Hospitals need one X-ray room for standing, seated and lying patients, including those who can hardly move and shouldn't be lifted or turned for every picture. The product is a ceiling-mounted X-ray radiography system with a patient table and a wall stand. Staff steer the tube by hand or let it follow either detector. It works all day indoors and is wiped with disinfectant. IEC 60601-1 applies, and any stop button must end all motion.

The generator (150 kV, 80 kW) stands in its own cabinet; its cables end in 75 kV plugs to IEC 60526. The building offers M10 hanger rods, five rows 1,270 mm apart with five rods at 830 mm in each, under a ceiling at 3,070 mm. The table takes the portable detector of ISO 4090, 384 x 460 x 15 mm; the stand holds a fixed one of 430 x 430 mm.

This is a premium product. The maker has machine, sheet-metal, welding, coating and electronics shops, and the trade's usual suppliers of castings, forgings, profiles, plastics and drives.

| Need | Target or limit |
|---|---|
| Output | 400 rooms a year |
| Room | 6.2 x 4.2 m |
| Tube travel | 3.2 m along, 1.3 m across; full length in 12 s |
| Height of level beam and wall detector's centre | 0.5 to 1.7 m |
| Beam tilt | 100° either way from straight down |
| Wall detector tilt | upright to flat |
| Tube to table detector | 1.0 m at any table height |
| Table surface | 2.1 x 0.65 m |
| Table height | 0.58 to 0.82 m, in 25 s |
| Picture reach on a lying patient | 1.85 m |
| Patient | 318 kg moving, 375 kg at rest, 135 kg seated on the end |
| Other loads | 25 kg on the stand's handholds, 3 kg of filters, 200 N push on the tube |
| Force of the descending tube on a patient | 300 N |
| Mass; supply | 850 kg; 230 V, 2.8 kW |

The designer's answer:

**Three machines, one beam**

The tube must meet two detectors, so its travel decides the layout. I put the table under the right part of the ceiling rails and the wall stand at their left end. The tube rides on a bridge that runs along the room, and on a carriage that runs across it.

The bridge travels 3,600 mm and the carriage 1,500. The carriage frame is 670 long and meets a 15 mm buffer at each end, so the bridge rails are 1,500 + 670 + 30 = 2,200. The ceiling rails are 5,515 long, which leaves room for the hose trolleys to park. They hang from five channels on the building's rods.

**Rolling 220 kg without slip**

Bridge, carriage, column and head weigh about 220 kg. To reach 375 mm/s in half a second takes 220 x 0.75 = 165 N, and hoses and rolling take more, so each axis gets 235 N.

A driven wheel would be simplest. With the carriage over one rail, six wheels share about 2.1 kN, or 350 N each. At a friction of 0.3 one wheel pulls only 105 N, so it would slip. A steel rack with a 22-tooth pinion doesn't. The motor gives 235 N x 0.375 m/s = 88 W of its 130.

Only the rail with the rack guides. On the other rail the wheels float 2.5 mm either way, so the two needn't be exactly parallel. Rails are extruded in 6063: wheel lip, kerb, rack rib and cam slot come in one section, and 400 rooms a year pay for the die.

**A column that leaves headroom**

Each telescope section needs its stage's stroke plus about 240 mm for rollers and ends. Three sections would need stages of about 630 to reach from 0.5 m up to 1.0 m over the raised table's detector, and the fixed section's foot would hang at 1.96 m, where a tall person can strike it. Four sections with stages of 550 leave it at 2,039 and give 1,650 mm of stroke.

The tube stands 173 to the side of the column and 235 before it, 292 in all. Its 50 kg therefore bend the column with 143 N m. The shortest roller base is 172 mm, which makes 830 N. A 200 N push at full stroke adds about 370 N m at the top joint, where the base is 192, and brings the force to some 2.7 kN. The rollers bear 4 kN each. Aluminium would dent under them, so they run on hardened, ground C45 bars.

**Seventy kilograms over a patient**

Unbalanced, the head would rest on a patient with 700 N. A counterweight would cure that, but would hang another 70 kg from the ceiling. Eight spiral spring cassettes give 8 x 7 N m on a drum of 80 mm rope radius: 700 N.

The motor drives the drum through a one-way slip coupling. Upward a freewheel passes 930 N, which needs 140 W of 200. Downward it slips at 12 N m, or 150 N. A main and a safety rope carry the head, and a switch stops the room if either goes slack.

**Turning the tube**

The tube's cover reaches 128 behind its axis and the arm's own cover 104 before the column's axis, so the 235 offset leaves 3 mm between them as the tube tilts. An L-shaped block carries both turning axes. It is sand-cast in A356, with only bearing faces, bores and screw seats milled; cut from solid, most of the block would be chips.

With the beam level, the 6.5 kg shutter at 183 mm asks 11.7 N m and 3 kg of filters at 295 ask 8.7. Plates, covers and dose meter add about 8 more. The tilt drive gives 33 N m. Its gears are induction hardened, for an estimated flank pressure of 870 MPa. Drives of 216 and 356 to 1 can't be pushed by hand, so a force sensor behind the console lets the motors follow the handle.

The tube tilts 120° either way. Nothing else would halt it beyond that, so at 125° a screw's head on the tilt gear lands on a steel plate that stands on the L-block. At its peak of 60 N m the drive presses there with 2.3 kN.

The bought insert sits in oil inside a 180 mm aluminium housing lined with 2 mm of lead. The high-voltage sockets seal this hot oil above the patient. Countersunk screws could wedge their brittle flanges, so button heads sit flat in counterbores. A washer let into the anode's insulating cup spreads the load of its screw.

The tube caps' M4 screws enter 11.9 mm, and would jam in a thread of 12, so it is 13.5 deep. The yoke plates' M6 screws enter 15 mm of 18; a thread of 16 would leave them only 1. The collimator's stop screw is as long as its plate is thick, so a 0.5 mm washer keeps it off the shutter unit.

**A table that goes low and reaches far**

Single-stage lifting columns would just cover 0.58 to 0.82 m. A scissor folds to 325 mm between base and deck and still rises 400, so the surface runs from 515 to 915.

It is hardest to lift at the bottom, where the actuators' total force is 4.3 times the load. For 5,000 N that is 21.4 kN, against 24 from two self-locking actuators. The patient takes 3,120 N, which leaves 1,880 N, or 190 kg, for the rising parts.

The top floats 600 either way by hand on four rollers, and the detector below moves 225. With half a picture of 215, the reach is 2 x 1,040 = 2,080 mm. A motorised top would add drives for a move that one hand can make.

Floated out, a person of 135 kg sits 1,148 beyond the cross beam. With the top's own weight that is 1,650 N m on two extruded box rails. The rail's lower lip runs under the rollers, so the far end can't lift. The patient lies on 9 mm foam between 1.5 mm laminate skins, with no metal in the 614 mm between the rails. At full crosswise float 177 stay clear beside the centre, enough for half of a 350 mm field.

**The wall stand**

Here weight stands on the floor, so a steel counterweight beats springs: four plates of 10.7 kg run inside the hollow column. The downward drive slips at 130 N, less than the counterweight's 420 N, so the ropes stay taut when the arm meets an obstacle.

Twenty-five kilograms on the grips, at worst 350 from the pivot with the detector half tilted, ask 86 N m, and the detector's own weight adds some 30. The self-locking worm drive gives 120.

**Covers, leads and stops**

Large covers are vacuum-formed ABS, 3 mm with 3° of draft or more; injection moulds for covers up to 764 long wouldn't pay at 400 a year. The table's covers are laser-cut, folded steel.

A 55 mm hose brings high voltage, mains and data over two free trolleys to the carriage, and another goes on to the tube. All drives run on 24 V. Every stop button opens two relays in series on each board, which cuts the drives and closes the brakes.

**Putting it together**

Telescope, carriage, L-block and tube are built in the factory. On site the rails are clamped up, the bridge runs in from one end, then the carriage, and caps close the bridge. The carriage comes with its covers on; the head, its covers and the hoses follow. Table and stand are anchored to the floor. A travel motor comes off with its flange while the crane hangs.

**Check against the brief**

- Output: met in principle; every process suits 400 a year.
- Room: met, 5.65 x 3.73 m.
- Tube travel: met, 3.6 and 1.5 m, 9.6 s plus ramps; in line with the wall stand the tube must stop short of the detector.
- Level beam: met, 402 to 2,052 mm. Wall detector: met, 420 to 1,920.
- Beam tilt: met with the collimator square, 120° either way, with the hard stop at 125°. Missed with it turned: toward 45°, the collimator can meet the arm's cover as the tube tilts, so slanted beams need it square or nearly so. A sensor on the collimator must hold the tilt drive back while it is turned; its place, its lead and the angle at which it acts have to be worked out.
- Wall detector tilt: met, −20° to 90°.
- Tube to table detector: met, 1.20 m with the table at its highest.
- Table surface and height: met, 2.4 x 0.75 m; 515 to 915 mm in about 20 s.
- Picture reach: met, 2.08 m.
- Detectors: met by size; the table's tray has 476 x 456 mm free behind its handle, and the stand has room for a case 480 square.
- Patient moving: not shown. The lift's force is enough only if the rising parts stay within 190 kg and friction within the 2.6 kN left; both have to be worked out.
- Patient at rest: not shown. With rising parts of 1,880 N, 375 kg ask about 23.8 kN of the actuators at the bottom. Their holding force, the arms and the pins need a sum with IEC 60601-1's safety factor; proof load to be tested.
- Seated on the end: to be tested; I estimate 65 MPa and 30 mm of sag.
- Filters: missed; the tilt drive carries them, but with the beam level their rail stands upright, and its ends are open. Both need a stop, one of them a latch that opens for loading. The dose meter fills most of that rail, so the filters' own seat has to be worked out with them. Handholds: missed; the wall detector's tilt drive has almost nothing in hand. It must give way to a stronger worm drive that holds with IEC 60601-1's safety factor for patient supports. The gear's size, and the shaft, pins and arm that take it, have to be worked out.
- 200 N push: to be tested; the bars see an estimated 1,220 MPa.
- Descending tube: to be tested. Slip and spring imbalance make about 250 N, and 280 with filters on.
- Mass: met by estimate, 750 kg. Supply: met by estimate. The three power supplies could give 2,800 W before losses, but with every drive at its rated load crane, table and stand ask only 700 + 600 + 300 W. At 88% efficiency that is 1,600 / 0.88 = 1,818 W from the mains, and the crane's short peaks of 1,250 W raise it to 2,150 / 0.88 = 2,443.
- Steering by hand or after a detector: open. Force sensor, encoders and drives are drawn; the control, with its limit before the wall detector, has to be written and tested.
- Disinfectant: open. Some agents crack ABS, so the hospitals' list must be asked for, and covers, paint and seals tried with it.
- Work all day: open, until the tube's heat and the life of ropes, springs and rollers are calculated.
- Stop buttons: to be tested. IEC 60601-1: missed, for want of the collimator's sensor, the filters' stops, the wall detector's stronger drive and catches on the rope drums.

Weak spots: neither the telescope nor the stand has a mechanical catch; both rely on twin ropes, switches and brakes. Each pair of ropes hangs on one drum, so each drum needs a catch that locks it when it runs too fast. The speed at which it locks, and the frame that takes its jolt, have to be worked out.

The model below doesn't have the collimator's sensor, the filters' stops, the stronger tilt drive or the drums' catches. All of them hold up its release.

design.py (build123d, millimetres) builds the pieces and their assembly, and ends with product, the parts list, where each made piece names the folder of its shop programs. Its other words: bodies: what moves as one, the first standing still; joins: how the copies of a body hold; joints: a tree, each at 0 in the pose drawn; loops: pins that close a linkage; couples: gears, screws, belts and cables; followers: pushed along until they touch; cables: drawn only; order: each copy with the way it comes from, and how far; show: about six seconds of the product at work; stands: false if it is held, hung or bolted down; mounted: what a wall, door or bench holds; limbs: a latch, tab or flap that bends as part of its piece; carries: the load of its use; yearly: how many are made in a year; spec: the ratings, loads, sizes and flows of such a product; drives: what moves each axis; tools: tool points with their payload. Part 1 of 8:

FILE: design.py
"""Ceiling-suspended digital X-ray room: tube crane, elevating table and tilting wall stand."""

import functools
import math
from contextlib import contextmanager

from build123d import *


PX, NX, PY, NY, PZ, NZ = (1, 0, 0), (-1, 0, 0), (0, 1, 0), (0, -1, 0), (0, 0, 1), (0, 0, -1)
PITCH = {3: 0.5, 4: 0.7, 5: 0.8, 6: 1, 8: 1.25, 10: 1.5, 16: 2}  # ISO 261, coarse
CLEARANCE = {3: 3.4, 4: 4.5, 5: 5.5, 6: 6.6, 8: 9, 10: 11}  # ISO 273, medium
COARSE_CLEARANCE = {4: 4.8}  # ISO 273, coarse: for screws that stand far apart
WALL, DRAFT, SEAM, SWELL = 3, 3, 0.25, 0.06  # of the vacuum-formed covers: wall, draft, gap at the rim, and what the free side may stand proud
EDGE_BREAK = 0.3  # on cut edges that a hand meets
HOSE = 55  # corrugated hose
HOSE_HOLE, GLAND_GRIP, BARB = 57, 4, 0.5  # snap-in fittings and buttons
GROMMET_HOLE, CLINCH_HOLE = 10, 5.4
SHAFT_KEYS = {10: (3, 1.2, 20), 12: (4, 1.5, 25), 20: (6, 2.5, 25), 25: (8, 3, 25)}  # DIN 6885: width, rise over the shaft, length
CIRCLIPS = {10: (9.6, 1.1, 1.8, 3.3), 30: (28.6, 1.6, 3.5, 5)}  # DIN 471: groove, its width, the ring's width, its lugs
CLIP_REACH, CLIP_T = 13, 1.6  # from a cord clip's screw to its cord, and its two ends together
TAG_HOLE, TAG_B, TAG_T, TAG_L, TAG_TUBE, TAG_INNER, TAG_BARREL = 4.3, 8, 1.6, 18, 4.2, 2.6, 7  # bare ring terminal 2.5 mm2, M4
LOCK_WASHER_T = 0.5  # DIN 6797 A 4.3
CROSS_PIN, CROSS_PIN_L, CROSS_PIN_WALL, CROSS_PIN_CHAMFER, CROSS_PIN_SLOT = 8, 40, 1.5, 1.8, 0.96  # ISO 8752

# ---- bought units
TRAVEL_MOTOR = dict(d=63, length=170, boss=40, circle=52, m=5, shaft=12, stick=45)
LIFT_MOTOR = dict(d=80, length=210, boss=50, circle=65, m=6, shaft=20, stick=45)
HEAD_MOTOR = dict(d=42, length=115, boss=24, circle=34, m=4, shaft=10, stick=32)
BEARINGS = {"608": (8, 22, 7), "6000": (10, 26, 8), "6005": (25, 47, 12), "6805": (25, 37, 7)}  # bore, outside, width
BEARING_FIT, SEAT_FIT, ACETAL_FIT, BUSH_FIT = 0.009, 0.012, 0.08, 0.05  # interference: m5 journals, N7 seats, seats in acetal, bronze bushes
PIN_PLAY, SPIGOT_PLAY, KEYWAY_PLAY = 0.04, 0.03, 0.2  # of the scissor's pins, of motors' spigots, and over a key
ROLLER = dict(d=22, width=10, neck=5.5, m=6, stud=10)  # stud-type track rollers
TOP_ROLLER = dict(d=22, width=12, neck=1.3, m=10, stud=23, plain=11, pitch=1)  # KRV 22: the thread is on the stud's last 12
GUIDE_ROLLER = dict(d=30, width=10, neck=5.5, m=8, stud=12)
THROW = 0.5  # of every eccentric
COLUMN_ROLLER = dict(d=19, width=6, neck=1, m=8, stud=7, pitch=1)
SCISSOR_ROLLER = dict(d=40, width=20, neck=2, m=16, stud=19)
SLEW_BORE, SLEW_OD, SLEW_W, SLEW_INNER, SLEW_OUTER = 55, 120, 15, 65, 105  # crossed roller bearing and its two hole circles
BOARD_L, BOARD_W, BOARD_R, BOARD_T, BOARD_LIFT = 160, 100, 3, 1.6, 10
BOARD_HOLES = [(x, y) for x in (-75, 0, 75) for y in (-45, 45)]
BOARD_TERMINALS = {"supply": (-54, -41), "drive A": (24, -41), "drive B": (54, -41), "brakes": (28, 41), "stop": (-15, 43), "hose": (54, 41), "controls": (-73, 20), "link": (-46, 43), "switches": (73, 12)}  # J1 to J9
FUSE_PEG = (-54.6, -26.25)  # locates the fuse holder
SUPPLY, CRANE_SUPPLY = (225, 124, 41), (300, 85, 41)  # enclosed 24 V supplies of 600 and 1600 W
SUPPLY_HOLES = [(x, y) for x in (-75, 75) for y in (-25, 25)]

# ---- ceiling channels and rails. On a rail, u runs inward from its outer face and z up from its underside.
CEILING = 3030
CHANNEL_X = [1640 - 1270 * k for k in range(5)]
CHANNEL_FRONT, CHANNEL_LENGTH, CHANNEL_W, CHANNEL_H, CHANNEL_LIP = -2600, 3730, 76, 40, 5
CHANNEL_RODS = [205 + 830 * k for k in range(5)]  # M10 rods from the building
CHANNEL_ROOF, CHANNEL_ACCESS = 6, 25  # the wall under which their washers and nuts sit, and the hole for the socket
RAIL_W, RAIL_H, RAIL_WEB, RAIL_LIP, RAIL_FLANGE = 85, 85, 50, 8, 74
LIP_U, KERB_T, KERB_H = 83.5, 3, 5.5  # the edge of the wheels' lip, and the kerb on it
RAIL_Z, RAIL_Y, RAIL_SPAN = CEILING - RAIL_H, -577, 1000
RAIL_LEFT, RAIL_LENGTH, EXTENSION_LENGTH = -3585, 4150, 1365
RAIL_JOINT = RAIL_LEFT + RAIL_LENGTH
RAIL_RIGHT = RAIL_JOINT + EXTENSION_LENGTH
SLOT_U, SLOT_MOUTH, SLOT_LIP = 30, 22, 2.5  # the slot for detent cams, under every rail
CLAMP_Z, CLAMP_BOLT, CLAMP_T = 79, 14, 12
SPLICE_HOLES, SPLICE_L, SPLICE_PLAY, SPLICE_HEADROOM = (20, 100, 180), 400, 0.15, 0.8  # the holes from a rail's end
RAIL_GROOVES, RAIL_CAM_X, RAIL_CAM, RAIL_CAM_Z, RAIL_CAM_SCREWS = (49, 60), (-2725, -1470, -1080), (100, 6, 16), 67, (-25, 25)
STOP_HOLES, STOP_L, STOP_W, STOP_U, STOP_Z = (10, 28), 50, 50, 68, 33
BUFFER_D, BUFFER_L, SMALL_BUFFER = 20, 15, (10, 13)
RACK_MODULE, RACK_W, RACK_H, RACK_SCREW_PITCH, RACK_SCREW_DROP = 1.5, 10, 12, 300, 4.3  # steel rack, screwed to the web under a rib
RACK_PITCH = math.pi * RACK_MODULE
RACK_SLOT = 7  # the length of its screws' slots
TRACK_FROM, TRACK_LENGTH = -3120, 4400  # rack and brake strip on the ceiling rails
BRAKE_Z, BRAKE_PITCH, BRAKE_STRIP = 34, 44, (2, 20)

# ---- running gear, the same on bridge and carriage
GEAR_U = 86  # face of the plate that carries it
WHEEL_D, WHEEL_W, AXLE_COLLAR = 40, 14, 11
WHEEL_Z, COUNTER_Z = RAIL_LIP + WHEEL_D / 2, -WHEEL_D / 2 - 0.1
GUIDE_L, GUIDE_W, GUIDE_Z, GUIDE_H, GUIDE_PITCH = 30, 28, 32.5, 15, 18
# Only the rail with the rack guides: two rollers run between its web and its kerb, with 0.5 of play. On the other rail the wheels float 2.5 either way.
GUIDE_U = (RAIL_WEB + LIP_U - KERB_T) / 2
PINION_TEETH, PINION_HUB, PINION_U, PINION_HOLE = 22, 18, RAIL_WEB + 1, 46  # the hole in the plate lets it out over the kerb
PINION_D = RACK_MODULE * PINION_TEETH  # the peak force of 470 N bends a tooth with 105 MPa
RIB_Z = WHEEL_Z + PINION_D / 2 - RACK_MODULE + RACK_H
RACK_SCREW_Z = RIB_Z - RACK_SCREW_DROP
FLANGE_T, FLANGE_SCREWS = 6, [(s, z) for s in (-41, 41) for z in (-20, 20)]  # of a travel motor
AXLE_HEX = 14  # spanner size of an eccentric axle

# ---- hose trolleys
TROLLEY_X, TROLLEY_L, TROLLEY_T, TROLLEY_TOP, TROLLEY_BOTTOM = (450, 1120), 125, 15, 40, -72
TROLLEY_ROLLERS = [(-45, RAIL_LIP + ROLLER["d"] / 2), (45, RAIL_LIP + ROLLER["d"] / 2), (0, -ROLLER["d"] / 2 - 0.1)]
TROLLEY_U, TROLLEY_BUFFERS = LIP_U + 1, (28, -58)
HANGER_D, HANGER_R, HANGER_CRANK, HANGER_DROP, HANGER_THREAD, HANGER_NUT = 10, 20, 20, 84, 20, 10
SADDLE_R, SADDLE_D, SADDLE_ARC, SADDLE_BOSS = 110, 68, 31, 52
OUTLET_AT, OUTLET_D, OUTLET_H = (1810, 40), 228, 175
OUTLET_PLATE_T, OUTLET_POSTS = 12, 74  # and the circle of the cover's screws

# ---- bridge; its x runs from its middle
BRIDGE_X, BRIDGE_Z, BRIDGE_HALF, BRIDGE_H = -28, 2840, 322, 64
BRIDGE_FRONT, BRIDGE_LENGTH = -1744, 2200
BRIDGE_MID = BRIDGE_FRONT + BRIDGE_LENGTH / 2
BRIDGE_RANGE = (-2600, 1000)
BRIDGE_PORTS, BRIDGE_BOLT_U = [(10, 18), (39, 50)], 22
BEAM_LEFT, BEAM_RIGHT, BEAM_T, BEAM_TOP, BEAM_LEG = -500, 340, 10, 62, 80
BEAM_BOTTOM = BRIDGE_Z + BRIDGE_H - RAIL_Z
BEAM_BOLT_U = (118, 150)
# Three wheels at each corner: with the carriage over one rail each bears 350 N, which is 39 MPa on its tyre.
BEAM_GEAR = dict(wheels=(-335, -290, -245, 172, 217, 262), counters=(-210, 150), guides=(BEAM_LEFT + GUIDE_L / 2, BEAM_RIGHT - GUIDE_L / 2), motor=-415, brake=-60)
STOP_INSETS = (BRIDGE_X + BEAM_LEFT + BRIDGE_RANGE[0] - BUFFER_L - STOP_L - RAIL_LEFT, RAIL_RIGHT - BRIDGE_X - BEAM_RIGHT - BRIDGE_RANGE[1] - BUFFER_L - STOP_L)
CAP_L, CAP_STEP, CAP_BUFFER_Z, TIE_W, TIE_H, TIE_U, TIE_Y = 45, 40, 27, 30, 25, 66, 26
CAP_BOSS, CAP_COUNTERBORE = 3, 7
BOX_X, BOX_W, BOX_H, BOX_FRONT, BOX_LENGTH, BOX_T, BOX_FLANGE = -420, 160, 134, -1285, 1445, 2, 26
BOX_SCREW_U, BOX_SUPPLY_Y, BOX_HOSE_Y = 140, -340, 110
FUSES, FUSES_AT, FUSES_SCREWS, BOX_CLIPS = (40, 60, 30), (30, -120), (-20, 20), [(-37, -35), (43, -35)]
BOX_COVER, BOX_COVER_SCREWS = (30, 560, 8, 126), [(y, z) for y in (45, 545) for z in (20, 114)]  # on its right side, from its front end
CHAIN_BRACKET_SCREWS = [(-27, 110), (27, 110)]
BOX_LID_SCREWS, BOX_EARTH, BOX_BOARD_Y, BOX_WINDOW = [(13, 30), (13, 104)], (-50, -135), -950, (200, 470, 25, 110)

# ---- carriage; its origin lies under the middle of the bridge's underside, abreast of the column
CARRIAGE_Y, CARRIAGE_RANGE = 175, (-1375, 125)
FRAME_T, FLOOR_LIFT = 12, 10  # all plates of the frame, and the floor plate over the cover
FRAME_HALF = BRIDGE_HALF - GEAR_U - FRAME_T
FRAME_FRONT, FRAME_REAR, FRAME_TOP, FRAME_BOTTOM = -529, 141, 60, -327
CARRIAGE_GEAR = dict(wheels=(-465, 32, 77), counters=(-420, 25), guides=(FRAME_FRONT + GUIDE_L / 2, FRAME_REAR - GUIDE_L / 2), motor=-330, brake=-330)
DECK_HALF, DECK_Z = 100, -5  # the two level plates that hold the column
DECK_SCREWS = (-70, 70)
SPRING_WALL, MOTOR_WALL = -232, -318  # front faces of the cross plates
WALL_SCREWS, MOTOR_WALL_SCREWS = (-60, -170, -280), (-80, -170)
DRUM_X, DRUM_Z, DRUM_D, DRUM_W, DRUM_HUB, SHAFT_HEX = 105, -125, 157, 56, 20, 28
HEX_BORE = SHAFT_HEX + 0.3  # across the flats, in the drum and the springs' arbors, which slide over the bar's unmachined flats
SPRINGS, SPRING_D, SPRING_W, SPRING_TIES = 8, 200, 22, 184
SHAFT_STUB, COUPLING_D, COUPLING_L, COUPLING_GAP, SHAFT_KEY_Z = 48, 55, 62, 6, -33
SLIP_D = 72  # round the coupling's freewheel and friction discs
RETAINER_T, RETAINER_CIRCLE, DRUM_POCKET = 2, 62, 60
SHEAVE_D, SHEAVE_W, SHEAVE_Z, ROPE, ROPE_GAP, CHEEK_Y, CHEEK_T = 78, 24, 21, 3, 6, 13, 12  # 25 rope diameters
ROPE_SWITCH_X, ROPE_SWITCH, ROPE_SWITCH_SCREWS = -41, (20, 50, 13), [(0, -18), (0, 18)]
SWITCH_ROLLER, ENCODER, ENCODER_FLANGE, MAGNET = 10, (40, 18), 3, (10, 1.5)
CARRIAGE_BOARD, CARRIAGE_EARTH = (-115, -170), (20, -185)  # x and z on the spring wall and on the rear wall
COVER_FRONT, COVER_KNEE, COVER_CHIN, COVER_REAR = (-680, 35), (-660, -125), -420, 205
COVER_HALF, COVER_DRAFT, COVER_R, COVER_BOW, COVER_RIM, COVER_TONGUE = 318, 7, 50, 1100, -5, 200
COVER_BOTTOM = FRAME_BOTTOM - WALL
FRONT_COVER_SCREWS = [(-150, SPRING_WALL + FRAME_T / 2), (150, SPRING_WALL + FRAME_T / 2), (-20, -45), (180, -45)]
REAR_COVER_SCREWS = [(-150, DECK_HALF + FRAME_T / 2), (150, DECK_HALF + FRAME_T / 2), (-20, 45), (180, 45)]
REAR_HOSES = [(-60, -200), (170, -215), (-150, -100)]  # x and z of the hose holes in the rear cover
BALANCER_AT, BALANCER_D, BALANCER_W, BALANCER_POST = (-130, -62), 156, 34, 92

# ---- telescope: four sections, outermost first
COLUMN_X, COLUMN_R, COLUMN_STEP, COLUMN_FLAT = -135, 82, 13, 4
COLUMN_LENGTHS, COLUMN_STAGGER, COLLAR_T = (790, 780, 770, 785), 16, 6
STAGE, STAGE_OUT = 550, 145  # stroke of each stage, and how far it is drawn out
COLUMN_TOPS = [DECK_Z - k * (COLUMN_STAGGER + STAGE_OUT) for k in range(4)]
COLUMN_BOTTOMS = [top - length for top, length in zip(COLUMN_TOPS, COLUMN_LENGTHS)]
THIN, THICK, COLUMN_BORE, PLUG_D = 4, 7, 57, 58  # walls behind bars and rollers
# The offset head presses a roller on its bar with 650 MPa, and with 1,220 under a push of 200 N at full stroke; the bars are hardened and ground.
BAR_W, BAR_T, BAR_L, BAR_SCREWS, BAR_RIB, BAR_STOCK = 9.6, 8, 765, (40, 380, 720), (1.5, 3), 10
ROLLER_SIDE, ROLLER_TOP = (BAR_W + COLUMN_ROLLER["d"]) / 2 + 0.05, 14
ACCESS_Z, ACCESS_PLUG = (520, 240, 240), (12, 1, 3.8)  # both eccentrics of a bar pass this height; its plug's thread, pitch and length
STOP_PAD = (6, 12, 8)  # on a collar, under each lower roller
SYNC_D, SYNC_Z, SYNC_TURN, SYNC_ANCHOR = 22, 30, {1: 120, 2: 60}, 8
SYNC_DEPTH, ANCHOR_T, ANCHOR_HALF, ANCHOR_SCREW = THICK + 3, 10, 20, 14  # the rope's plane under a middle section's flat, and the bracket that reaches it
TOP_STOPS = [(-17, -29.5), (-17, 29.5)]
ROPE_BOLTS, ROPE_BOLT_SINK, ROPE_EYE = ((120, 60), (240, 100)), 2, 10  # a bolt for each rope: its turn and its drop; the eye lies off the middle
PLUG_L, PLUG_SCREWS, PLUG_CIRCLE = 50, (27, 41), 34

# ---- L-block; its origin lies on the column's axis at the height of the tube's
FOCUS_X, FOCUS_Y, FOCUS_RISE = 173, -235, 50
GEAR_W, GEAR_HUB, BACKLASH = 14, 10, 0.15
# The tilt stage's flanks bear 870 MPa at the rated torque, shocks included; both its gears are induction hardened.
SWIVEL_GEARS, TILT_GEARS = (2, 82, 38), (1.5, 64, 18)  # module, wheel, pinion
SWIVEL_MOTOR_TURN = 2 * 360 / SWIVEL_GEARS[1]
SWIVEL_MOTOR_R, TILT_MOTOR_Z = (m * (wheel + pinion) / 2 for m, wheel, pinion in (SWIVEL_GEARS, TILT_GEARS))
FOOT_TOP, FOOT_T, FOOT_PAD, FOOT_HALF, FOOT_BORE = -81, 14, 2, 88, 52
UPRIGHT_Y, UPRIGHT_HALF, UPRIGHT_TOP, UPRIGHT_BORE, UPRIGHT_SEAT, CAST_DRAFT = -76, 65, 80, 92, -63, 1.5
CAST_STOCK, UPRIGHT_CUT, UPRIGHT_STEP = 1.5, 90, 5
FOOT_SEAT, FOOT_SEAT_D = FOOT_TOP - FOOT_T + CAST_STOCK, 80  # spot face under the heads of the swivel bearing's screws
TILT_STOP, TILT_STOP_Y, TILT_STOP_R, TILT_STOP_SCREWS = (64, 10, 57.6), -35, 32, (-9, 9)  # at 125 degrees either way the head of a screw in the tilt gear lands on its top
MOTOR_PLATE_T, MOTOR_PLATE_PITCH, SWIVEL_SPACER, TILT_SPACER, TILT_GEAR_HUB = 6, 100, 45, 35, 20
PAN_R, PAN_END, PAN_TOP, PAN_BOTTOM, HOOD_START, HOOD_TOP = 104, 250, -46, -108, 86, 113
LID_POSTS, PAN_POSTS, HOOD_POSTS = [(62, -76), (62, 76)], [(-60, 0), (190, -30), (190, 60)], [(FOCUS_X + x, -69.5) for x in (-25, 25)]

# ---- tube head; its origin lies on the tube's axis, 35 over the focus
TUBE_D, TUBE_BORE, TUBE_HALF, TUBE_DOME, TUBE_SPIGOT, LEAD = 180, 160, 235, 30, 26, 2
TUBE_SEAT, TUBE_SEAT_DEPTH = 162, TUBE_SPIGOT + 0.3  # bored in both ends
TUBE_MOUTH, TUBE_MOUTH_DEPTH, TUBE_RAMP = 164, 13, 3.5  # wider than the O-ring as far as the screw holes go, then a ramp of 16 degrees
TUBE_CAP_SCREWS, TUBE_CAP_SCREW_IN, SEAL_IN, SEAL_CORD = (20, 140, 260), 9, 20, 3
SOCKET_X, PORT_THREAD, FEED_FLANGE, LEAD_CAP = 116, 36, 4, (44, 26)
HORN_Y, HORN_D, HORN_BORE, HORN_TOP, HORN_FLOOR, HORN_BOTTOM, HORN_CIRCLE, HORN_EARTH_Y = 82, 65, 50, 100, -56, -70, 57, 96
SOCKET_WELL, SOCKET_D, SOCKET_NECK, SOCKET_FLANGE, SOCKET_SEAL = (36, 135), 45, 15, 6, 8  # the well takes a plug to IEC 60526
SOCKET_SINK = (8.2, 2.5)  # counterbores for button heads, which don't wedge the brittle flange
PLUG_FLANGE, PLUG_ELBOW, PLUG_OUTLET = 4, 18, 30
PORT_FACE, PORT_FACE_D, PORT_SEAL, PORT_CORD = TUBE_D / 2 - 4, 50, 41, 2  # the flats under sockets and window, and their O-rings
CUSHION_X, CUSHION_L, HEAD_EARTH_Y = 155, 50, -55
STATOR_X, STATOR_D, STATOR_IRON, STATOR_HEAD, NECK_X, NECK_D, SUPPORT_W = -141, 110, 16, 31, 145, 70, 12
ANODE_END, ANODE_SHANK, ANODE_NECK, GLASS_END, ANODE_LEAD_X = -172, 24, 56, -164, -190
# The anode's 75 kV stand 11.6 from the stator, 4 of them in the cup's wall, and 20 from the lead, 10 of them in a disc.
CUP_D, CUP_WALL, CUP_FLOOR, CUP_PILOT, CUP_ENDS, BARRIER = 65, 4, 10, 3, (-196, -96), (72, 10)
CRADLE_X, CRADLE_T, CRADLE_HALF, CRADLE_BOTTOM, CRADLE_BOLT, CRADLE_EAR, CRADLE_SCREWS = 62, 20, 106, -105, 98, 46, (-26, -47, -68)
CLAMP_TOP, HOSE_BRACKET_TOP, HOSE_BRACKET_Y, HOSE_BRACKET_T = TUBE_D / 2 + 12, 168, 20, GLAND_GRIP
YOKE_T, HUB_D, HUB_L, HUB_BORE = 12, 76, 26, 40
SHELL_HALF, SHELL_DEPTH, SHELL_TOP, SHELL_BOTTOM, UPPER_POST, LOWER_POST = 160, 128, 178, -104, (36, 93), (72, -80)
SHELL_NOTCH = (94, CRADLE_X + CRADLE_T / 2 + 2)  # half its width, and its depth
PORT_T, PORT_SCREW_Y, SHUTTER_SCREWS = 8, 45, [(x, y) for x in (-92, 92) for y in (-55, 55)]
SWIVEL_D, SWIVEL_BORE, SWIVEL_COLLAR, SWIVEL_CIRCLE, SWIVEL_GAP, SWIVEL_BUSH, COLLIMATOR_LID_T = 80, 54, (98, 5), 67, 1, 2, 6
COLLIMATOR_TURN, COLLIMATOR_STOP_R, PLUNGER_L, PLUNGER_BALL, DETENT_D = 45, 60, 16, 5, 4
STOP_WASHER, ANODE_WASHER = (6.4, 10, 0.5), (8.4, 16, 1.6)  # bore, outside, thickness
COLLIMATOR_HALF, COLLIMATOR_DEPTH, COLLIMATOR_TOP, COLLIMATOR_BOTTOM, BEAM_WINDOW = 140, 92, CRADLE_BOTTOM - PORT_T - SWIVEL_GAP, -250, (140, 110)
SHUTTER_TOP = COLLIMATOR_TOP - COLLIMATOR_LID_T
SHUTTER_HALF, KNOB_AT, GLAND_AT, THIN_HOSE, THIN_HOSE_AT = (105, 70), (-35, -205), (45, -145), 20, (94, -70)
FILTER_RAIL_HALF, FILTER_RAIL_DEPTH, FILTER_RAIL_H, FILTER_RAIL_T, TAPE_AT = 148, 95, 45, 2, (-105, -60)
CONSOLE_BACK, CONSOLE_FACE, CONSOLE_T, CONSOLE_PLATE_T = WALL - CRADLE_HALF - YOKE_T - HUB_L, -210, 20, 6
CONSOLE_HALF, CONSOLE_TOP, CONSOLE_BOTTOM, CONSOLE_R, CONSOLE_EDGE = 160, 187, -104, 22, 4
HANDLE_ROOT, HANDLE_CORNER, HANDLE_LOW, HANDLE_BAR = 150, (207, -208), -274, 25
GLASS, GLASS_Z, SCREEN, SCREEN_Z = (304, 235, 3), 61, (246, 185), 51  # a 12.1 inch touch screen
DISPLAY, DISPLAY_Z, GLASS_TAPE, HEAD_STOP_AT = (260.5, 204, 12), 55, 1, (60, 20)  # its module; the stop button's height, and its place behind the frame
CONSOLE_SCREWS = [(x, z) for x in (-140, 140) for z in (-40, 160)]
CONSOLE_SPACER = CONSOLE_BACK - WALL - CONSOLE_PLATE_T - CONSOLE_FACE - CONSOLE_T
CONSOLE_BACK_SCREWS = [(x, z) for x in (-132, 132) for z in (10, 110)]
KEY_Z, KEY_D, KEY_X = -80, 12, {"Blue key": (-140,), "Green key": (-120, 100, 140), "White key": (0,), "Yellow key": (120,)}

# ---- table; its origin is the room's
TABLE_H, TABLE_RANGE = 832, (515, 915)
BASE_T, PLINTH, PLINTH_H, SKIN, TIER_GAP = 12, (962, 370), 275, 1.5, 9
MIDDLE_TIER, UPPER_TIER = (216, 468), 413
PLINTH_SCREW, POST, BASE_POST_H, DECK_POST_H = (464, 63), 25, 70, 25
SPLICE_Z, SPLICE_Y, SPLICE_T, PAD_X, PAD_Y = (245, 440), 14, 4, 400, 160
PAD_Z = (MIDDLE_TIER[0] + 10, MIDDLE_TIER[1] - 6)  # one row runs on the plinth and one in the upper tier; with 65 N on each they keep the middle cover level
TABLE_DECK_Z, TABLE_DECK_T, TABLE_DECK = 654, 8, (1186, 430)
RIB_Y, RIB_HALF, RIB_H, DECK_TONGUES = 153, 480, 70, (-300, 0, 300)
ARM_L, ARM_W, ARM_T, ARM_Y, PIVOT_X, PIVOT_LIFT, PIN_D, BUSH_D = 830, 70, 20, (110, 133), -395, 38, 30, 34
BUSH_FLANGE, SHIM_T = 1.9, 1  # shims are chosen to suit the weldments
ARM_PUSH, ARM_TIE, TIE_D, ACTUATOR_Y, ACTUATOR_EYE = 290, 220, 40, 55, 30
LUG_TOP = 32  # over its pin
PIVOT_Z, TOP_PIVOT_Z, PIN_HALF = BASE_T + PIVOT_LIFT, TABLE_DECK_Z - PIVOT_LIFT, ARM_Y[1] + ARM_T / 2
ARM_ANGLE = math.degrees(math.asin((TOP_PIVOT_Z - PIVOT_Z) / ARM_L))
ROLLER_RUN = [PIVOT_X + math.sqrt(ARM_L ** 2 - (TOP_PIVOT_Z - PIVOT_Z + h - TABLE_H) ** 2) for h in TABLE_RANGE[::-1]]
HANGER_Y, HANGER_PIN, HANGER_T = 160, 12, 3
TABLE_SUPPLY, TABLE_BOARD, TABLE_CLIP, TABLE_EARTH = (330, 0), (115, 0), (100, 67), (464, 72)
SUPPLY_PLATE, SUPPLY_PLATE_SCREWS = (200, 152, 3), [(x, y) for x in (-85, 85) for y in (-69, 69)]
RECEIVER, RECEIVER_AT, RECEIVER_SCREWS = (60, 30, 18), (460, -190), [(-24, 0), (24, 0)]
APRON_HALF, APRON_FRONT, APRON_BOW, APRON_T, APRON_TOP, APRON_NOTCH, APRON_END, APRON_LOW = 595, -240, 50, 2, 688, 667, 568, 518
APRON_SCREW_Y, APRON_SCREW_X = (-100, 100), (-400, 400)
GUIDE_RAIL_H, GUIDE_BLOCK_L, GUIDE_BLOCK_PITCH, GUIDE_RAIL_PITCH = 28, 62, 26, 60  # profile rails of size 15
CROSS_X, CROSS_W, CROSS_H, CROSS_HALF, CROSS_BLOCK_Y, CROSS_FLOAT, TOP_FLOAT = 552, 80, 90, 377, 140, 130, 600
CROSS_Z = TABLE_DECK_Z + TABLE_DECK_T + GUIDE_RAIL_H
CROSS_RAIL_L = 2 * (CROSS_BLOCK_Y + CROSS_FLOAT) + GUIDE_BLOCK_L
CROSS_CAP_T, CROSS_CAP_H, CROSS_WALLS, STOP_BUTTON_AT = 3, 98, (6, 10, 12), (-20, 21)  # side, floor and roof
CROSS_STOP, CROSS_STOP_SCREWS, CROSS_STOP_Y, CROSS_BUFFER_Z = (38, 20, 20), (-11, 11), CROSS_RAIL_L / 2 + BUFFER_L, -10.5
# Between the edge rails 614 stay clear of metal, so a 350 field is free at both ends of the crosswise float; the ties lie in the rails' shadow.
CROSS_TIE_Y, CROSS_TIE, CROSS_TIE_SCREWS = 342, (40, 5), (-15, 15)
LOCK, LOCK_PITCH, LOCK_IN, LOCK_GAP, LOCK_STRIP_T = (60, 20), 40, 75, 0.3, 1
# Floated 600, with 135 kg sitting on the end, the two rails bear 1650 N m: 65 MPa of their 240, and the end sinks 30.
TOP_L, TOP_W, EDGE_H, EDGE_RIM, PANEL_T, PANEL_SKIN, END_T = 2400, 750, 40, 16, 12, 1.5, 12
EDGE_W, EDGE_BOX, EDGE_DEEP, EDGE_FLANGE, TRACK_STRIP, END_BAR = 68, 54, 45, 7, (13, 1), 20
# One roller at each corner takes at most 3 kN of its 8.5.
TOP_ROLLER_Z, ROLLER_BLOCK, ROLLER_BLOCK_SCREWS, TOP_BUFFER = 802, (118, 40, 30), [(-22, -10), (-22, 10)], (20, 25)
ROLLER_BLOCK_FACE = TOP_W / 2 - EDGE_BOX - LOCK_STRIP_T - 0.2 - TOP_ROLLER["width"] - TOP_ROLLER["neck"]
ROLLER_BLOCK_Y = ROLLER_BLOCK_FACE - ROLLER_BLOCK[1] / 2
EDGE_PORTS, HAND_SWITCH_X = [(7, -8), (7, -32), (48, -9), (48, -38)], 820
CARRIER, CARRIER_FRONT, CARRIER_H, CARRIER_T, CARRIER_LIP, CARRIER_RUN = (510, 570), -290, 85, 2, 35, 225
CARRIER_RAIL_Y, CARRIER_BLOCK_X, CARRIER_RAIL_L, BELT_AXIS_SCREWS = 170, 140, 800, (-270, 270)
GRID_SCREWS = [(x, y) for x in (-242, 242) for y in (-200, 200)]
TABLE_CHAMBERS, GRID_BAR, TABLE_GRID_HALF = (500, 440, 7), (20, 440, 8), 229
TRAY_Z, TRAY_H, TRAY_L, TRAY_FRONT, TRAY_OUT, SLIDE_T, SLIDE_SCREWS = 737, 40, 500, -285, 500, 13, (-170, 170)
SLIDE_L = 550  # drawn out, the whole cassette lies before the carrier
TRAY_GRIP, TRAY_GRIP_BOW, TRAY_GRIP_T = 215, 65, 20
CASSETTE = (460, 384, 15)  # portable detector, ISO 4090
PEDAL_PITCH, PEDAL_W, PEDAL_D, PEDAL_PLATE, PEDAL_LEAD_Z = 160, 156, 130, (640, 80, 3), 18

# ---- wall stand; its origin lies on the floor under the middle of the column's front
STAND_AT, STAND_HALF, STAND_DEPTH, STAND_R, STAND_TOP, STAND_H = (-3126, -1075), 190, 175, (55, 42), 1945, 2060
STAND_BASE_T, STAND_BASE_L, STAND_SLOT, STAND_WALL = 12, 590, (93, 107), 4
STAND_PORTS, STRIP_PORTS = [(-30, 139), (-66, 169), (-148, 169)], [(-13, -70), (-13, 70)]
STAND_PANEL_Y, STAND_PANEL_Z, STAND_PANEL_T, STAND_PORT_D = 138, (100, 680, 1060, 1890), 4, 30
FOOT_FRONT, FOOT_RIDGE, FOOT_H, FOOT_SIDE_T = -92, -270, 602, 4
FOOT_COLUMN_SCREWS, FOOT_BASE_SCREWS, FOOT_COVER_SCREWS, FOOT_LID_SCREWS, FOOT_FLANGE = [(-120, 575), (-120, 225)], (-240, -390, -545), (70, 420), (40, 75), 24
PACK_Z, PACK_HALF, PACK_DEPTH, PACK_POSTS, PACK_STOPS = (1096, 1860), 145, 203, (1220, 1740), (1180, 1780)
PACK_SCREW, STAND_SEAM, ARM_COLLAR = (1240, 22), (-88, 3, 1.2), (60, 35)  # height and distance from the column; x, width and depth; length and rise
PACK_BLOCK, PACK_BLOCK_SCREWS = (45, 30), (104, 118)
STAND_PORT_Z, STAND_CLIP, STAND_EARTH = (200, PACK_Z[0] + 60, PACK_Z[1] - 60), (-72, 1300), (-95, 1525)  # on the panel
STAND_SUPPLY_Z, STAND_BOARD_Z, STAND_HOSE_AT, STAND_HOSE = 1380, 1610, (-72, 1000), 36
DUCT_Y, DUCT_W, DUCT_H, DUCT_T, DUCT_Z = 60, 45, 18, 2, (160, 1915)
# At the foot of its stroke the detector's grips stay 128 over the floor, and 82 at the worst tilt: room for a foot, and for toes (IEC 60601-1).
STAND_PIVOT, STAND_RANGE, STAND_ARM_T, STAND_ARM_Y = (415, 1290), (420, 1920), 10, 95
STAND_ARM_TOP, STAND_ARM_BOTTOM, STAND_NOSE, STAND_WHEEL_X, STAND_WHEELS = 50, -120, 45, -30, (-385, -28)
TRACK_W, TRACK_FLOOR, TRACK_LEAN = WHEEL_D + 1, 130, 0.4  # the arm's weight lays the upper wheels on the track's front flank, and the lower ones on its rear
SIDE_ROLLERS, SIDE_PLAY, SIDE_BLOCK, SIDE_BLOCK_SCREWS = (-338, -75), 0.5, (16, 20, 40), (-12, 12)  # these run on the tracks' floors
STAND_TIES, STAND_TIE_D, STAND_LID_SCREWS, STAND_LID_T, ARM_HOSE_AT = [(-31, -130), (70, -90), (70, 25), (330, 25)], 16, (95, 400), 2, (150, -10)
STAND_DRUM, STAND_DRUM_D, STAND_DRUM_W, STAND_DRUM_Y, HEAD_PLATE_T = (-66, 2002), 70, 64, -62, 12
STAND_ROPE, STAND_ROPE_GAP, STAND_ROPE_WALK = 2.5, 10.5, 18  # how far a rope winds on to either side of its ferrule
SLIP_HUB, SLIP_HUB_AT, SLIP_FLANGE, SLIP_SCREWS = (40, 34), 13, (64, 4), 52  # from the motor's face
STAND_SWITCH, STAND_SWITCH_X, STAND_SWITCH_DROP, STAND_SWITCH_SCREWS = (18, 44, 28), 10, 22, (-16, 16)
STAND_CABLE_HOLES = [(-156, DUCT_Y), (-35, 160)]  # in the head plate: over the duct, and over the side's chamber
STAND_MOTOR_Y, STAND_BEARING_Y, CAP_POSTS = -5, -96, [(-125, -110), (-125, 110)]
WEIGHT, WEIGHT_X, WEIGHT_TOP, SHOE = (310, 220, 20), -111, 954, (40, 15, 50)
WEIGHT_BOLTS, SHOE_Z = [(y, z) for y in (-110, 110) for z in (-45, -175)], (-30, -190)
WORM_SCREWS, WORM_PIN_Y = [(x, z) for x in (-48, 24) for z in (-58, 28)], -15
TILT_SHAFT_D = BEARINGS["6805"][0] - 0.02  # g6

# ---- wall detector; its origin lies on the tilt axis
# Its back stays 28 or more from the arm at every tilt, which leaves room for a finger.
PANEL_BACK, PANEL_SEAM, PANEL_FACE, PANEL_Z, CHASSIS_T = 90, 145, 220, -15, 6
FACE_HALF, FACE_LOW, FACE_SHOULDER, FACE_CROWN, CHIN = 296, -272, 258, 290, (62, 26)
HOUSING_SPACER = 4  # through the formed housing, which stays 1 clear of the tilt brackets and the grips' flanges
BRACKET_Y, BRACKET_T, BRACKET_SCREWS = 107, 15, (-130, 90)
FACE_POSTS = [(side * y, z) for side in (-1, 1) for y, z in ((262, -246), (240, 238))]
DETECTOR, DETECTOR_STACK, DETECTOR_POST = 480, (36, 7, 8), 40  # panel, exposure chambers and grid
DETECTOR_PITCH, GRID_HALF, GRID_GUIDE_H, GRID_PAD, FACE_FOAM = 228, 220, 11, (60, 2.4, 7), (480, 426, 25)
DETECTOR_SCREWS = [(a * DETECTOR_PITCH, PANEL_Z + b * DETECTOR_PITCH) for a in (-1, 1) for b in (-1, 1)]
DOOR, DOOR_T, DOOR_GRIPS, DOOR_GRIP = (97, 203, -262, 245), 6, (-150, 120), (163, 34, 80)
LATCH_W, LATCH_L, LATCH_ROOT, LATCH_T, LATCH_BARB, LATCH_TURN = 16, 70, 15, 3, 1.2, 3
GRID_NOTCH = (GRID_HALF + 3, 55)  # half its width, and its depth
KEYPAD, KEYPAD_Y, KEYPAD_Z, KEYPAD_SCREWS = (140, 275, 25), -270, 115, (20, 180)
GRIP_D, GRIP_R, GRIP_FLANGE, GRIP_SCREWS = 20, (0, 100, 100, 100, 40, 0), (12, 34, -125, -27), (-68, -112)  # the flange: thickness, width, foot and top
GRIP_PATH = [(PANEL_BACK - GRIP_FLANGE[0], 268, -42), (-100, 268, -42), (-197, 300, -170), (-135, 335, -297), (185, 335, -297), (185, 285, -297)]


# ======================================================================= sketches, holes and places

def place(at, way=PZ, side=None):
    """At a point, with z along way and x along side."""
    return Plane(at, x_dir=side or (PX if abs(way[0]) < 1e-6 else (-way[1] * math.copysign(1, way[0]), abs(way[0]), 0)), z_dir=way).location


def polar(r, angle):
    return r * math.cos(math.radians(angle)), r * math.sin(math.radians(angle))


def ring(d, count, start=0):
    return [polar(d / 2, start + 360 * k / count) for k in range(count)]


def level(points, z):
    return [(x, y, z) for x, y in points]


def upright(points, y):
    return [(x, y, z) for x, z in points]


def abreast(points, x):
    return [(x, y, z) for y, z in points]


def path(corners, radii, closed=False):
    """Straights from corner to corner, each corner rounded with its radius."""
    points, edges, ends = [Vector(*c) for c in corners], [], []
    for k, (p, r) in enumerate(zip(points, radii)):
        if r and (closed or 0 < k < len(points) - 1):
            a, b = (points[k - 1] - p).normalized(), (points[(k + 1) % len(points)] - p).normalized()
            half = math.acos(a.dot(b)) / 2
            ends.append((p + a * (r / math.tan(half)), p + (a + b).normalized() * (r / math.sin(half) - r), p + b * (r / math.tan(half))))
        else:
            ends.append((p, None, p))
    for k, (first, middle, last) in enumerate(ends):
        if middle is not None:
            edges.append(Edge.make_three_point_arc(first, middle, last))
        following = ends[(k + 1) % len(ends)][0]
        if (closed or k < len(ends) - 1) and (following - last).length > 1e-6:
            edges.append(Edge.make_line(last, following))
    return Wire(edges)


def outline(points, r=0):
    """A face inside corners (x, y) or (x, y, radius); r is the radius of those that name none."""
    if sum(a[0] * b[1] - b[0] * a[1] for a, b in zip(points, points[1:] + points[:1])) < 0:
        points = points[::-1]
    return Face(path([p[:2] for p in points], [p[2] if len(p) > 2 else r for p in points], closed=True))


def panel(x0, x1, y0, y1, r=0):
    return outline([(x0, y0), (x1, y0), (x1, y1), (x0, y1)], r)


def folded(points, t, r=None):
    """The section of a folded sheet. The points lie on one of its faces, and the metal lies to their left; a third number is that bend's inside radius."""
    flat = [Vector(*p[:2]) for p in points]
    ways = [(b - a).normalized() for a, b in zip(flat, flat[1:])]
    near, far = [], []
    for k, p in enumerate(flat):
        a, b = ways[max(k - 1, 0)], ways[min(k, len(ways) - 1)]
        q = p + Vector(-a.Y - b.Y, a.X + b.X) * (t / (1 + a.dot(b)))
        inside, turn = points[k][2] if len(points[k]) > 2 else r or t, a.cross(b).Z
        radii = (0, 0) if abs(turn) < 1e-9 else (inside + t, inside) if turn > 0 else (inside, inside + t)
        near.append((p.X, p.Y, radii[0]))
        far.append((q.X, q.Y, radii[1]))
    return outline(near + far[::-1])


def spun(points):
    """A body of revolution about z, from (radius, z) corners."""
    return Solid.revolve(Plane.XZ * outline(points), 360, Axis.Z)


def drill(spots, way, d, depth, sink=0, ream=False, thread=0, blind=False):
    """Holes in the piece that is being built. A thread is drawn plain; under a blind one the core hole runs on and ends in the drill's point."""
    mouth = [(sink / 2, 0), (d / 2, (sink - d) / 2)] if sink else [(d / 2, 0)]
    core, run = (d - thread) / 2, depth + 2.5 * thread
    floor = [(core, depth), (core, run), (0, run + 0.6 * core)] if blind and thread else [(0, depth + 0.3 * d * blind)]
    with Locations(*[place(spot, way) for spot in spots]):
        add(spun([(0, 0), *mouth, (d / 2, depth), *floor]), mode=Mode.SUBTRACT)


def clear(spots, way, m, depth, sunk=False):
    """Clearance holes for screws of size m; countersinks to ISO 10642."""
    drill(spots, way, CLEARANCE[m], depth, sink=2.24 * m if sunk else 0)


def tap(spots, way, m, depth, blind=False):
    drill(spots, way, m, depth, thread=PITCH[m], blind=blind)


def keyway(d, z, length):
    """Through a bore of d from z on, toward +x."""
    width, rise, _ = SHAFT_KEYS[d]
    with Locations((0, 0, z)):
        Box(d / 2 + rise + KEYWAY_PLAY, width, length, align=(Align.MIN, Align.CENTER, Align.MIN), mode=Mode.SUBTRACT)


def circlip_groove(r, d, z):
    """Corners of the groove in a shaft of radius r and size d, from z on."""
    groove, width = CIRCLIPS[d][:2]
    return [(r, z), (groove / 2, z), (groove / 2, z + width), (r, z + width)]


def hexagon(r, flats):
    """A circle with six flats; flats gives their distances from its middle, from 0 degrees on."""
    with BuildSketch() as shape:
        Circle(r)
        for k, flat in enumerate(flats):
            with Locations(Rot(0, 0, 60 * k) * Pos(flat + r / 2, 0)):
                Rectangle(r, 2 * r, mode=Mode.SUBTRACT)
    return shape.face()


def gear_outline(module, teeth):
    """Involute teeth of 20 degrees, the first on +x."""
    pitch, angle = module * teeth / 2, math.radians(20)
    base, tip, root = pitch * math.cos(angle), pitch + module, pitch - 1.25 * module
    involute = lambda a: math.tan(a) - a
    half = lambda r: math.degrees((math.pi * module - BACKLASH * 2) / (4 * pitch) + involute(angle) - involute(math.acos(min(base / r, 1))))
    low, edges = max(base, root), []
    radii = (low, (2 * low + tip) / 3, tip)
    for k in range(teeth):
        turn, step = 360 * k / teeth, 360 / teeth
        for side in (-1, 1):
            edges.append(Edge.make_three_point_arc(*[polar(r, turn + side * half(r)) for r in radii]))
            if low > root:
                edges.append(Edge.make_line(polar(root, turn + side * half(low)), polar(low, turn + side * half(low))))
        edges.append(Edge.make_three_point_arc(*[polar(tip, turn + side * half(tip)) for side in (-1, 0, 1)]))
        edges.append(Edge.make_three_point_arc(polar(root, turn + half(low)), polar(root, turn + step / 2), polar(root, turn + step - half(low))))
    face = Face(Wire(edges))
    return face if face.normal_at().Z > 0 else -face


def cup(plan, depth, draft, edge, inset=0, past=0):
    """The body of a formed cover, from its rim on z = 0 to its crown at z = depth. plan(inset) gives its outline, edge rounds the crown; past runs it on below the rim."""
    lean, side = math.tan(math.radians(draft)), inset / math.cos(math.radians(draft))
    with BuildPart() as body:
        loft([Pos(0, 0, z) * plan(side + z * lean) for z in (-past, depth - inset)], ruled=True)
        fillet(body.faces().sort_by(Axis.Z)[-1].edges(), edge - inset)
    return body.part


def plan_of(corners):
    """For cup: the outline through corners (x, y, radius), anticlockwise, at any inset."""
    def plan(inset):
        points, moved = [Vector(*c[:2]) for c in corners], []
        for k, p in enumerate(points):
            a, b = (p - points[k - 1]).normalized(), (points[(k + 1) % len(points)] - p).normalized()
            q = p + Vector(-a.Y - b.Y, a.X + b.X) * (inset / (1 + a.dot(b)))
            moved.append((q.X, q.Y, corners[k][2] - math.copysign(1, a.cross(b).Z) * inset))
        return outline(moved)
    return plan


def box_plan(x0, x1, y0, y1, r):
    return plan_of([(x0, y0, r), (x1, y0, r), (x1, y1, r), (x0, y1, r)])


def shell(body):
    """A formed cover: its body less the room inside."""
    return body(0, -SEAM).cut(body(WALL, 1))


# ======================================================================= bought parts, drawn to their sizes

def make_screw(kind, m, length):
    """ISO 4762 cap, ISO 7380 button, ISO 10642 countersunk or ISO 4026 set screw."""
    head_d, head_h = {3: (5.5, 3), 4: (7, 4), 5: (8.5, 5), 6: (10, 6), 8: (13, 8), 10: (16, 10)}[m]
    key = {3: 2.5, 4: 3, 5: 4, 6: 5, 8: 6, 10: 8}[m] if kind == "cap" else 0.5 * m if kind == "set" else {3: 2, 4: 2.5, 5: 3, 6: 4, 8: 5, 10: 6}[m]
    head = {"cap": [(m / 2, 0), (head_d / 2, 0), (head_d / 2, 0.9 * head_h), (0.45 * head_d, head_h)],
            "button": [(m / 2, 0), (0.95 * m - 0.1 * (m > 5) * m, 0), (0.95 * m - 0.1 * (m > 5) * m, 0.08 * m), (0.75 * m, 0.33 * m), (0.4 * m, 0.55 * m)],
            "sunk": [(m / 2, -0.62 * m), (1.12 * m, 0)],
            "set": [(m / 2, 0)]}[kind]
    top = head[-1][1]
    with BuildPart() as screw:
        add(spun([(0, -length), (0.39 * m, -length), (m / 2, 0.11 * m - length), *head, (0, top)]))
        with BuildSketch(Plane.XY.offset(top)):
            RegularPolygon(key / 2, 6, major_radius=False)
        extrude(amount=-0.45 * m, mode=Mode.SUBTRACT)
    return screw.part


def make_standoff(m, length):
    """Hexagon standoff, male below z = 0 and tapped at the top."""
    with BuildPart() as post:
        with BuildSketch():
            RegularPolygon({3: 5.5, 4: 7}[m] / 2, 6, major_radius=False)
        extrude(amount=length)
        add(spun([(0, -1.5 * m), (m / 2, -1.5 * m), (m / 2, 0), (0, 0)]))
        drill([(0, 0, length)], NZ, m, min(2.5 * m, length - 3))
    return post.part


def make_sleeve(bore, d, length):
    with BuildPart() as sleeve:
        with BuildSketch():
            Circle(d / 2)
            if bore:
                Circle(bore / 2, mode=Mode.SUBTRACT)
        extrude(amount=length)
    return sleeve.part


def make_bearing(size, part="both"):
    bore, d, width = BEARINGS[size]
    split = bore / 2 + 0.16 * (d - bore)
    low, high = {"both": (bore / 2, d / 2), "inner": (bore / 2, split), "outer": (split + 0.25, d / 2)}[part]
    with BuildPart() as bearing:
        add(spun([(low, 0), (high - 0.3, 0), (high, 0.3), (high, width - 0.3), (high - 0.3, width), (low, width)]))
    return bearing.part


def make_roller(size, throw=0):
    """Stud-type track roller: its stud points to -z. With a throw it sits on an eccentric sleeve, which is turned from the front and locked by the stud."""
    r, neck, top, m = size["d"] / 2, size["neck"], size["neck"] + size["width"], size["m"]
    with BuildPart() as roller:
        Cylinder(m / 2, size["stud"], align=(Align.CENTER, Align.CENTER, Align.MAX))
        with Locations((throw, 0, 0)):
            add(spun([(0, 0), (0.8 * m, 0), (0.8 * m, neck), (r - 0.5, neck), (r, neck + 0.5), (r, top - 0.5), (r - 0.5, top), (0, top)]))
        with BuildSketch(Plane.XY.offset(top)):
            RegularPolygon(0.3 * m, 6, major_radius=False)
        extrude(amount=-0.5 * m, mode=Mode.SUBTRACT)
    return roller.part

def make_flange_nut():
    """DIN 6923 M10."""
    with BuildPart() as nut:
        with BuildSketch():
            RegularPolygon(7.5, 6, major_radius=False)
        extrude(amount=HANGER_NUT)
        add(spun([(0, 0), (10.9, 0), (10.9, 1.5), (7, 3), (0, 3)]))
        Hole(HANGER_D / 2)
    return nut.part


def make_buffer(d, length, m):
    with BuildPart() as buffer:
        add(spun([(0, -2 * m), (m / 2, -2 * m), (m / 2, 0), (d / 2, 0), (d / 2, length, 0.15 * d), (0, length)]))
    return buffer.part


def motor_holes(size):
    return ring(size["circle"], 4, 45)


def make_gear_motor(size):
    """Planetary gearbox, brushless motor, brake and encoder cap in line; the face lies on z = 0."""
    r, length, bore = size["d"] / 2, size["length"], size["shaft"] / 2 + 0.05
    with BuildPart() as case:
        add(spun([(bore, 3), (size["boss"] / 2, 3), (size["boss"] / 2, 0), (r, 0), (r, -0.36 * length), (r - 1.5, -0.36 * length), (r - 1.5, -0.78 * length), (r, -0.78 * length),
                  (r, 6 - length, 2), (8, 6 - length), (8, -length), (0, -length), (0, -12.1), (bore + 3, -12.1), (bore + 3, -5.9), (bore, -5.9)]))
        drill(level(motor_holes(size), 0), NZ, size["m"], 12)
    return case.part


def make_shaft_key(d):
    """It lies in a shaft of d along z, and its middle on z = 0."""
    width, rise, length = SHAFT_KEYS[d]
    with BuildPart() as key:
        with BuildSketch(Plane.YZ.offset(d / 2 + rise)):
            SlotOverall(length, width, rotation=90)
        extrude(amount=-rise - width / 2)
    return key.part


def make_drum_key():
    """Its underside lies on z = 0."""
    width, rise, length = SHAFT_KEYS[BEARINGS["6005"][0]]
    with BuildPart() as key:
        with BuildSketch():
            SlotOverall(length, width)
        extrude(amount=width / 2 + rise)
        chamfer(key.faces().sort_by(Axis.Z)[0].edges() + key.faces().sort_by(Axis.Z)[-1].edges(), 0.3)
    return key.part


def make_motor_shaft(size):
    """Sold with its key."""
    r = size["shaft"] / 2
    with BuildPart() as shaft:
        add(spun([(0, -12), (r + 2.9, -12), (r + 2.9, -6), (r, -6), (r, size["stick"] - 0.5), (r - 0.5, size["stick"]), (0, size["stick"])]))
        add(Pos(0, 0, size["stick"] - 1 - SHAFT_KEYS[size["shaft"]][2] / 2) * make_shaft_key(size["shaft"]))
    return shaft.part


def make_supply(size=SUPPLY):
    length, width, height = size
    with BuildPart() as case:
        Box(length, width, height, align=(Align.CENTER, Align.CENTER, Align.MIN))
        with Locations((length / 2, 0, height)):
            Box(34, width - 14, 48, mode=Mode.SUBTRACT)  # terminal bay
        with Locations((26, 0, height)), GridLocations(16, 1, 7, 1):
            Box(6, width - 30, 2, mode=Mode.SUBTRACT)  # vents
        with Locations((-70, 0, height)):
            Cylinder(30, 4, mode=Mode.SUBTRACT)  # fan
        drill(level(SUPPLY_HOLES, 0), PZ, 4, 8)
    return case.part


def make_axis_board():
    """Fuses, two stop relays, brake output, switch inputs, and the link to the cabinet."""
    with BuildPart() as board:
        with BuildSketch():
            RectangleRounded(BOARD_L, BOARD_W, BOARD_R)
            with Locations(*BOARD_HOLES):
                Circle(1.6, mode=Mode.SUBTRACT)
            with Locations(FUSE_PEG):
                Circle(1.2, mode=Mode.SUBTRACT)
        extrude(amount=BOARD_T)
    return board.part


def make_pin(d, length):
    """ISO 2338 dowel pin."""
    with BuildPart() as pin:
        add(spun([(0, 0), (d / 2 - 0.3, 0), (d / 2, 1), (d / 2, length - 1), (d / 2 - 0.3, length), (0, length)]))
    return pin.part


def make_spring_pin():
    """As it sits in its hole, from z = 0 down."""
    with BuildPart() as pin:
        with Locations((0, 0, -CROSS_PIN_L / 2)):
            Cylinder(CROSS_PIN / 2, CROSS_PIN_L)
            chamfer(pin.edges().filter_by(GeomType.CIRCLE), CROSS_PIN_CHAMFER, 0.5 * CROSS_PIN_WALL)
            Cylinder(CROSS_PIN / 2 - CROSS_PIN_WALL, CROSS_PIN_L, mode=Mode.SUBTRACT)
        with Locations((0, -CROSS_PIN / 2, -CROSS_PIN_L / 2)):
            Box(CROSS_PIN_SLOT, CROSS_PIN, CROSS_PIN_L, mode=Mode.SUBTRACT)
    return pin.part


def make_circlip(d):
    """DIN 471, as it sits in its groove."""
    groove, slot, width, lug = CIRCLIPS[d]
    r, gap = groove / 2, 1.5 + 0.09 * d
    with BuildPart() as clip:
        with BuildSketch():
            with Locations((0, 0.2 * width)):
                Circle(r + 0.8 * width)
            Rectangle(gap + 1.7 * lug, r + lug, align=(Align.CENTER, Align.MAX))
            Circle(r + lug, mode=Mode.INTERSECT)
            Circle(r, mode=Mode.SUBTRACT)
            Rectangle(gap, d, align=(Align.CENTER, Align.MAX), mode=Mode.SUBTRACT)
            with Locations(*[(side * (gap / 2 + 0.42 * lug), -r - 0.35 * lug) for side in (-1, 1)]):
                Circle(0.2 * lug, mode=Mode.SUBTRACT)
        extrude(amount=slot - 0.1)
    return clip.part


def make_earth_tag():
    """Its wire leaves along +x."""
    end = TAG_L - TAG_B / 2
    with BuildPart() as lug:
        with BuildSketch():
            Circle(TAG_B / 2)
            with Locations((TAG_B / 4, 0)):
                Rectangle(TAG_B / 2 + 0.2, TAG_B)
            Circle(TAG_HOLE / 2, mode=Mode.SUBTRACT)
        extrude(amount=TAG_T)
        with BuildSketch(Plane.YZ.offset(TAG_B / 2)), Locations((0, TAG_T / 2)):
            RectangleRounded(TAG_B, TAG_T, 0.2 * TAG_T)
        with BuildSketch(Plane.YZ.offset(end - TAG_BARREL)), Locations((0, TAG_TUBE / 2)):
            RectangleRounded(TAG_TUBE, TAG_TUBE, TAG_TUBE / 2 - 0.02)
        loft()
        with BuildSketch(Plane.YZ.offset(end - TAG_BARREL)), Locations((0, TAG_TUBE / 2)):
            Circle(TAG_TUBE / 2)
        extrude(amount=TAG_BARREL)
        with BuildSketch(Plane.YZ.offset(end)), Locations((0, TAG_TUBE / 2)):
            Circle(TAG_INNER / 2)
        extrude(amount=-TAG_BARREL, mode=Mode.SUBTRACT)
        with Locations((end - TAG_BARREL + 1.3, 0, TAG_TUBE)):
            Cylinder(0.8, TAG_TUBE, mode=Mode.SUBTRACT)  # to see that the wire is home
    return lug.part


def make_toothed_washer():
    """As it lies, pressed flat."""
    with BuildPart() as washer:
        with BuildSketch():
            Circle(4)
            Circle(2.15, mode=Mode.SUBTRACT)
            with PolarLocations(4, 8):
                Rectangle(1.8, 1, mode=Mode.SUBTRACT)
        extrude(amount=LOCK_WASHER_T)
    return washer.part


def make_cord_clip():
    """P-clip for a 9 mm cord, which runs along y; its screw stands on the origin."""
    with BuildPart() as clip:
        with BuildSketch(Plane.XZ):
            add(panel(-CLIP_REACH, 6, 0, CLIP_T))
            with Locations((-CLIP_REACH, 6.85)):
                Circle(6.8)
                Circle(4.3, mode=Mode.SUBTRACT)
        extrude(amount=6, both=True)
        Hole(2.65)
    return clip.part


def barbed(r, grip):
    """The side of a shank that snaps through a wall, from its tip up to z = 0."""
    return [(r - 0.3, -grip - 3), (r + 0.1 + BARB, -grip - 0.6), (r + 0.1 + BARB, -grip - 0.1), (r, -grip - 0.1), (r, 0)]


def make_grommet(wall, hole=GROMMET_HOLE):
    r = hole / 2
    with BuildPart() as grommet:
        add(spun([(r - 1.9, -wall - 1.5), (r + 1, -wall - 1.5), (r + 1, -wall), (r, -wall), (r, 0), (r + 2, 0), (r + 2, 1.5, 1), (r - 1.9, 1.5)]))
    return grommet.part


def make_clinch_nut():
    with BuildPart() as nut:
        add(spun([(2, -1.9), (CLINCH_HOLE / 2 + 0.04, -1.9), (CLINCH_HOLE / 2 + 0.04, 0), (3.95, 0), (3.95, 2.1), (2, 2.1)]))
    return nut.part


def make_gland(d):
    """Hose fitting that snaps into a wall from +z."""
    with BuildPart() as gland:
        add(spun([(d / 2, -GLAND_GRIP - 3), *barbed(d / 2 + 0.9, GLAND_GRIP), (d / 2 + 5, 0), (d / 2 + 5, 4), (d / 2 + 3, 4), (d / 2 + 3, 14, 1.5), (d / 2, 14)]))
    return gland.part


# ======================================================================= ceiling channels and rails

def make_ceiling_channel():
    """Each rod's washer and nut go up through a 25 mm hole into the middle chamber. The rod is cut 3 under its nut, so the slot stays free."""
    half, seat = CHANNEL_W / 2, CHANNEL_H - CHANNEL_ROOF
    with BuildPart() as channel:
        with BuildSketch(Plane.XZ):
            add(outline([(-half, 0), (-6, 0), (-6, CHANNEL_LIP), (-12, CHANNEL_LIP), (-12, 15), (12, 15), (12, CHANNEL_LIP), (6, CHANNEL_LIP), (6, 0), (half, 0), (half, CHANNEL_H), (-half, CHANNEL_H)], 0.8))  # slot for M8 nuts
            add(panel(-13, 13, 18, seat, 1.5), mode=Mode.SUBTRACT)
            for side in (-1, 1):
                add(panel(side * 16, side * (half - 3), 3, CHANNEL_H - 3, 1.5), mode=Mode.SUBTRACT)
        extrude(amount=-CHANNEL_LENGTH)
        drill([(0, y, 0) for y in CHANNEL_RODS], PZ, CHANNEL_ACCESS, 20)
        clear([(0, y, CHANNEL_H) for y in CHANNEL_RODS], NZ, 10, CHANNEL_ROOF)
    return channel.part


def make_slot_nut():
    with BuildPart() as nut:
        Box(22, 22, 8, align=(Align.CENTER, Align.CENTER, Align.MIN))
        Hole(4)
    return nut.part
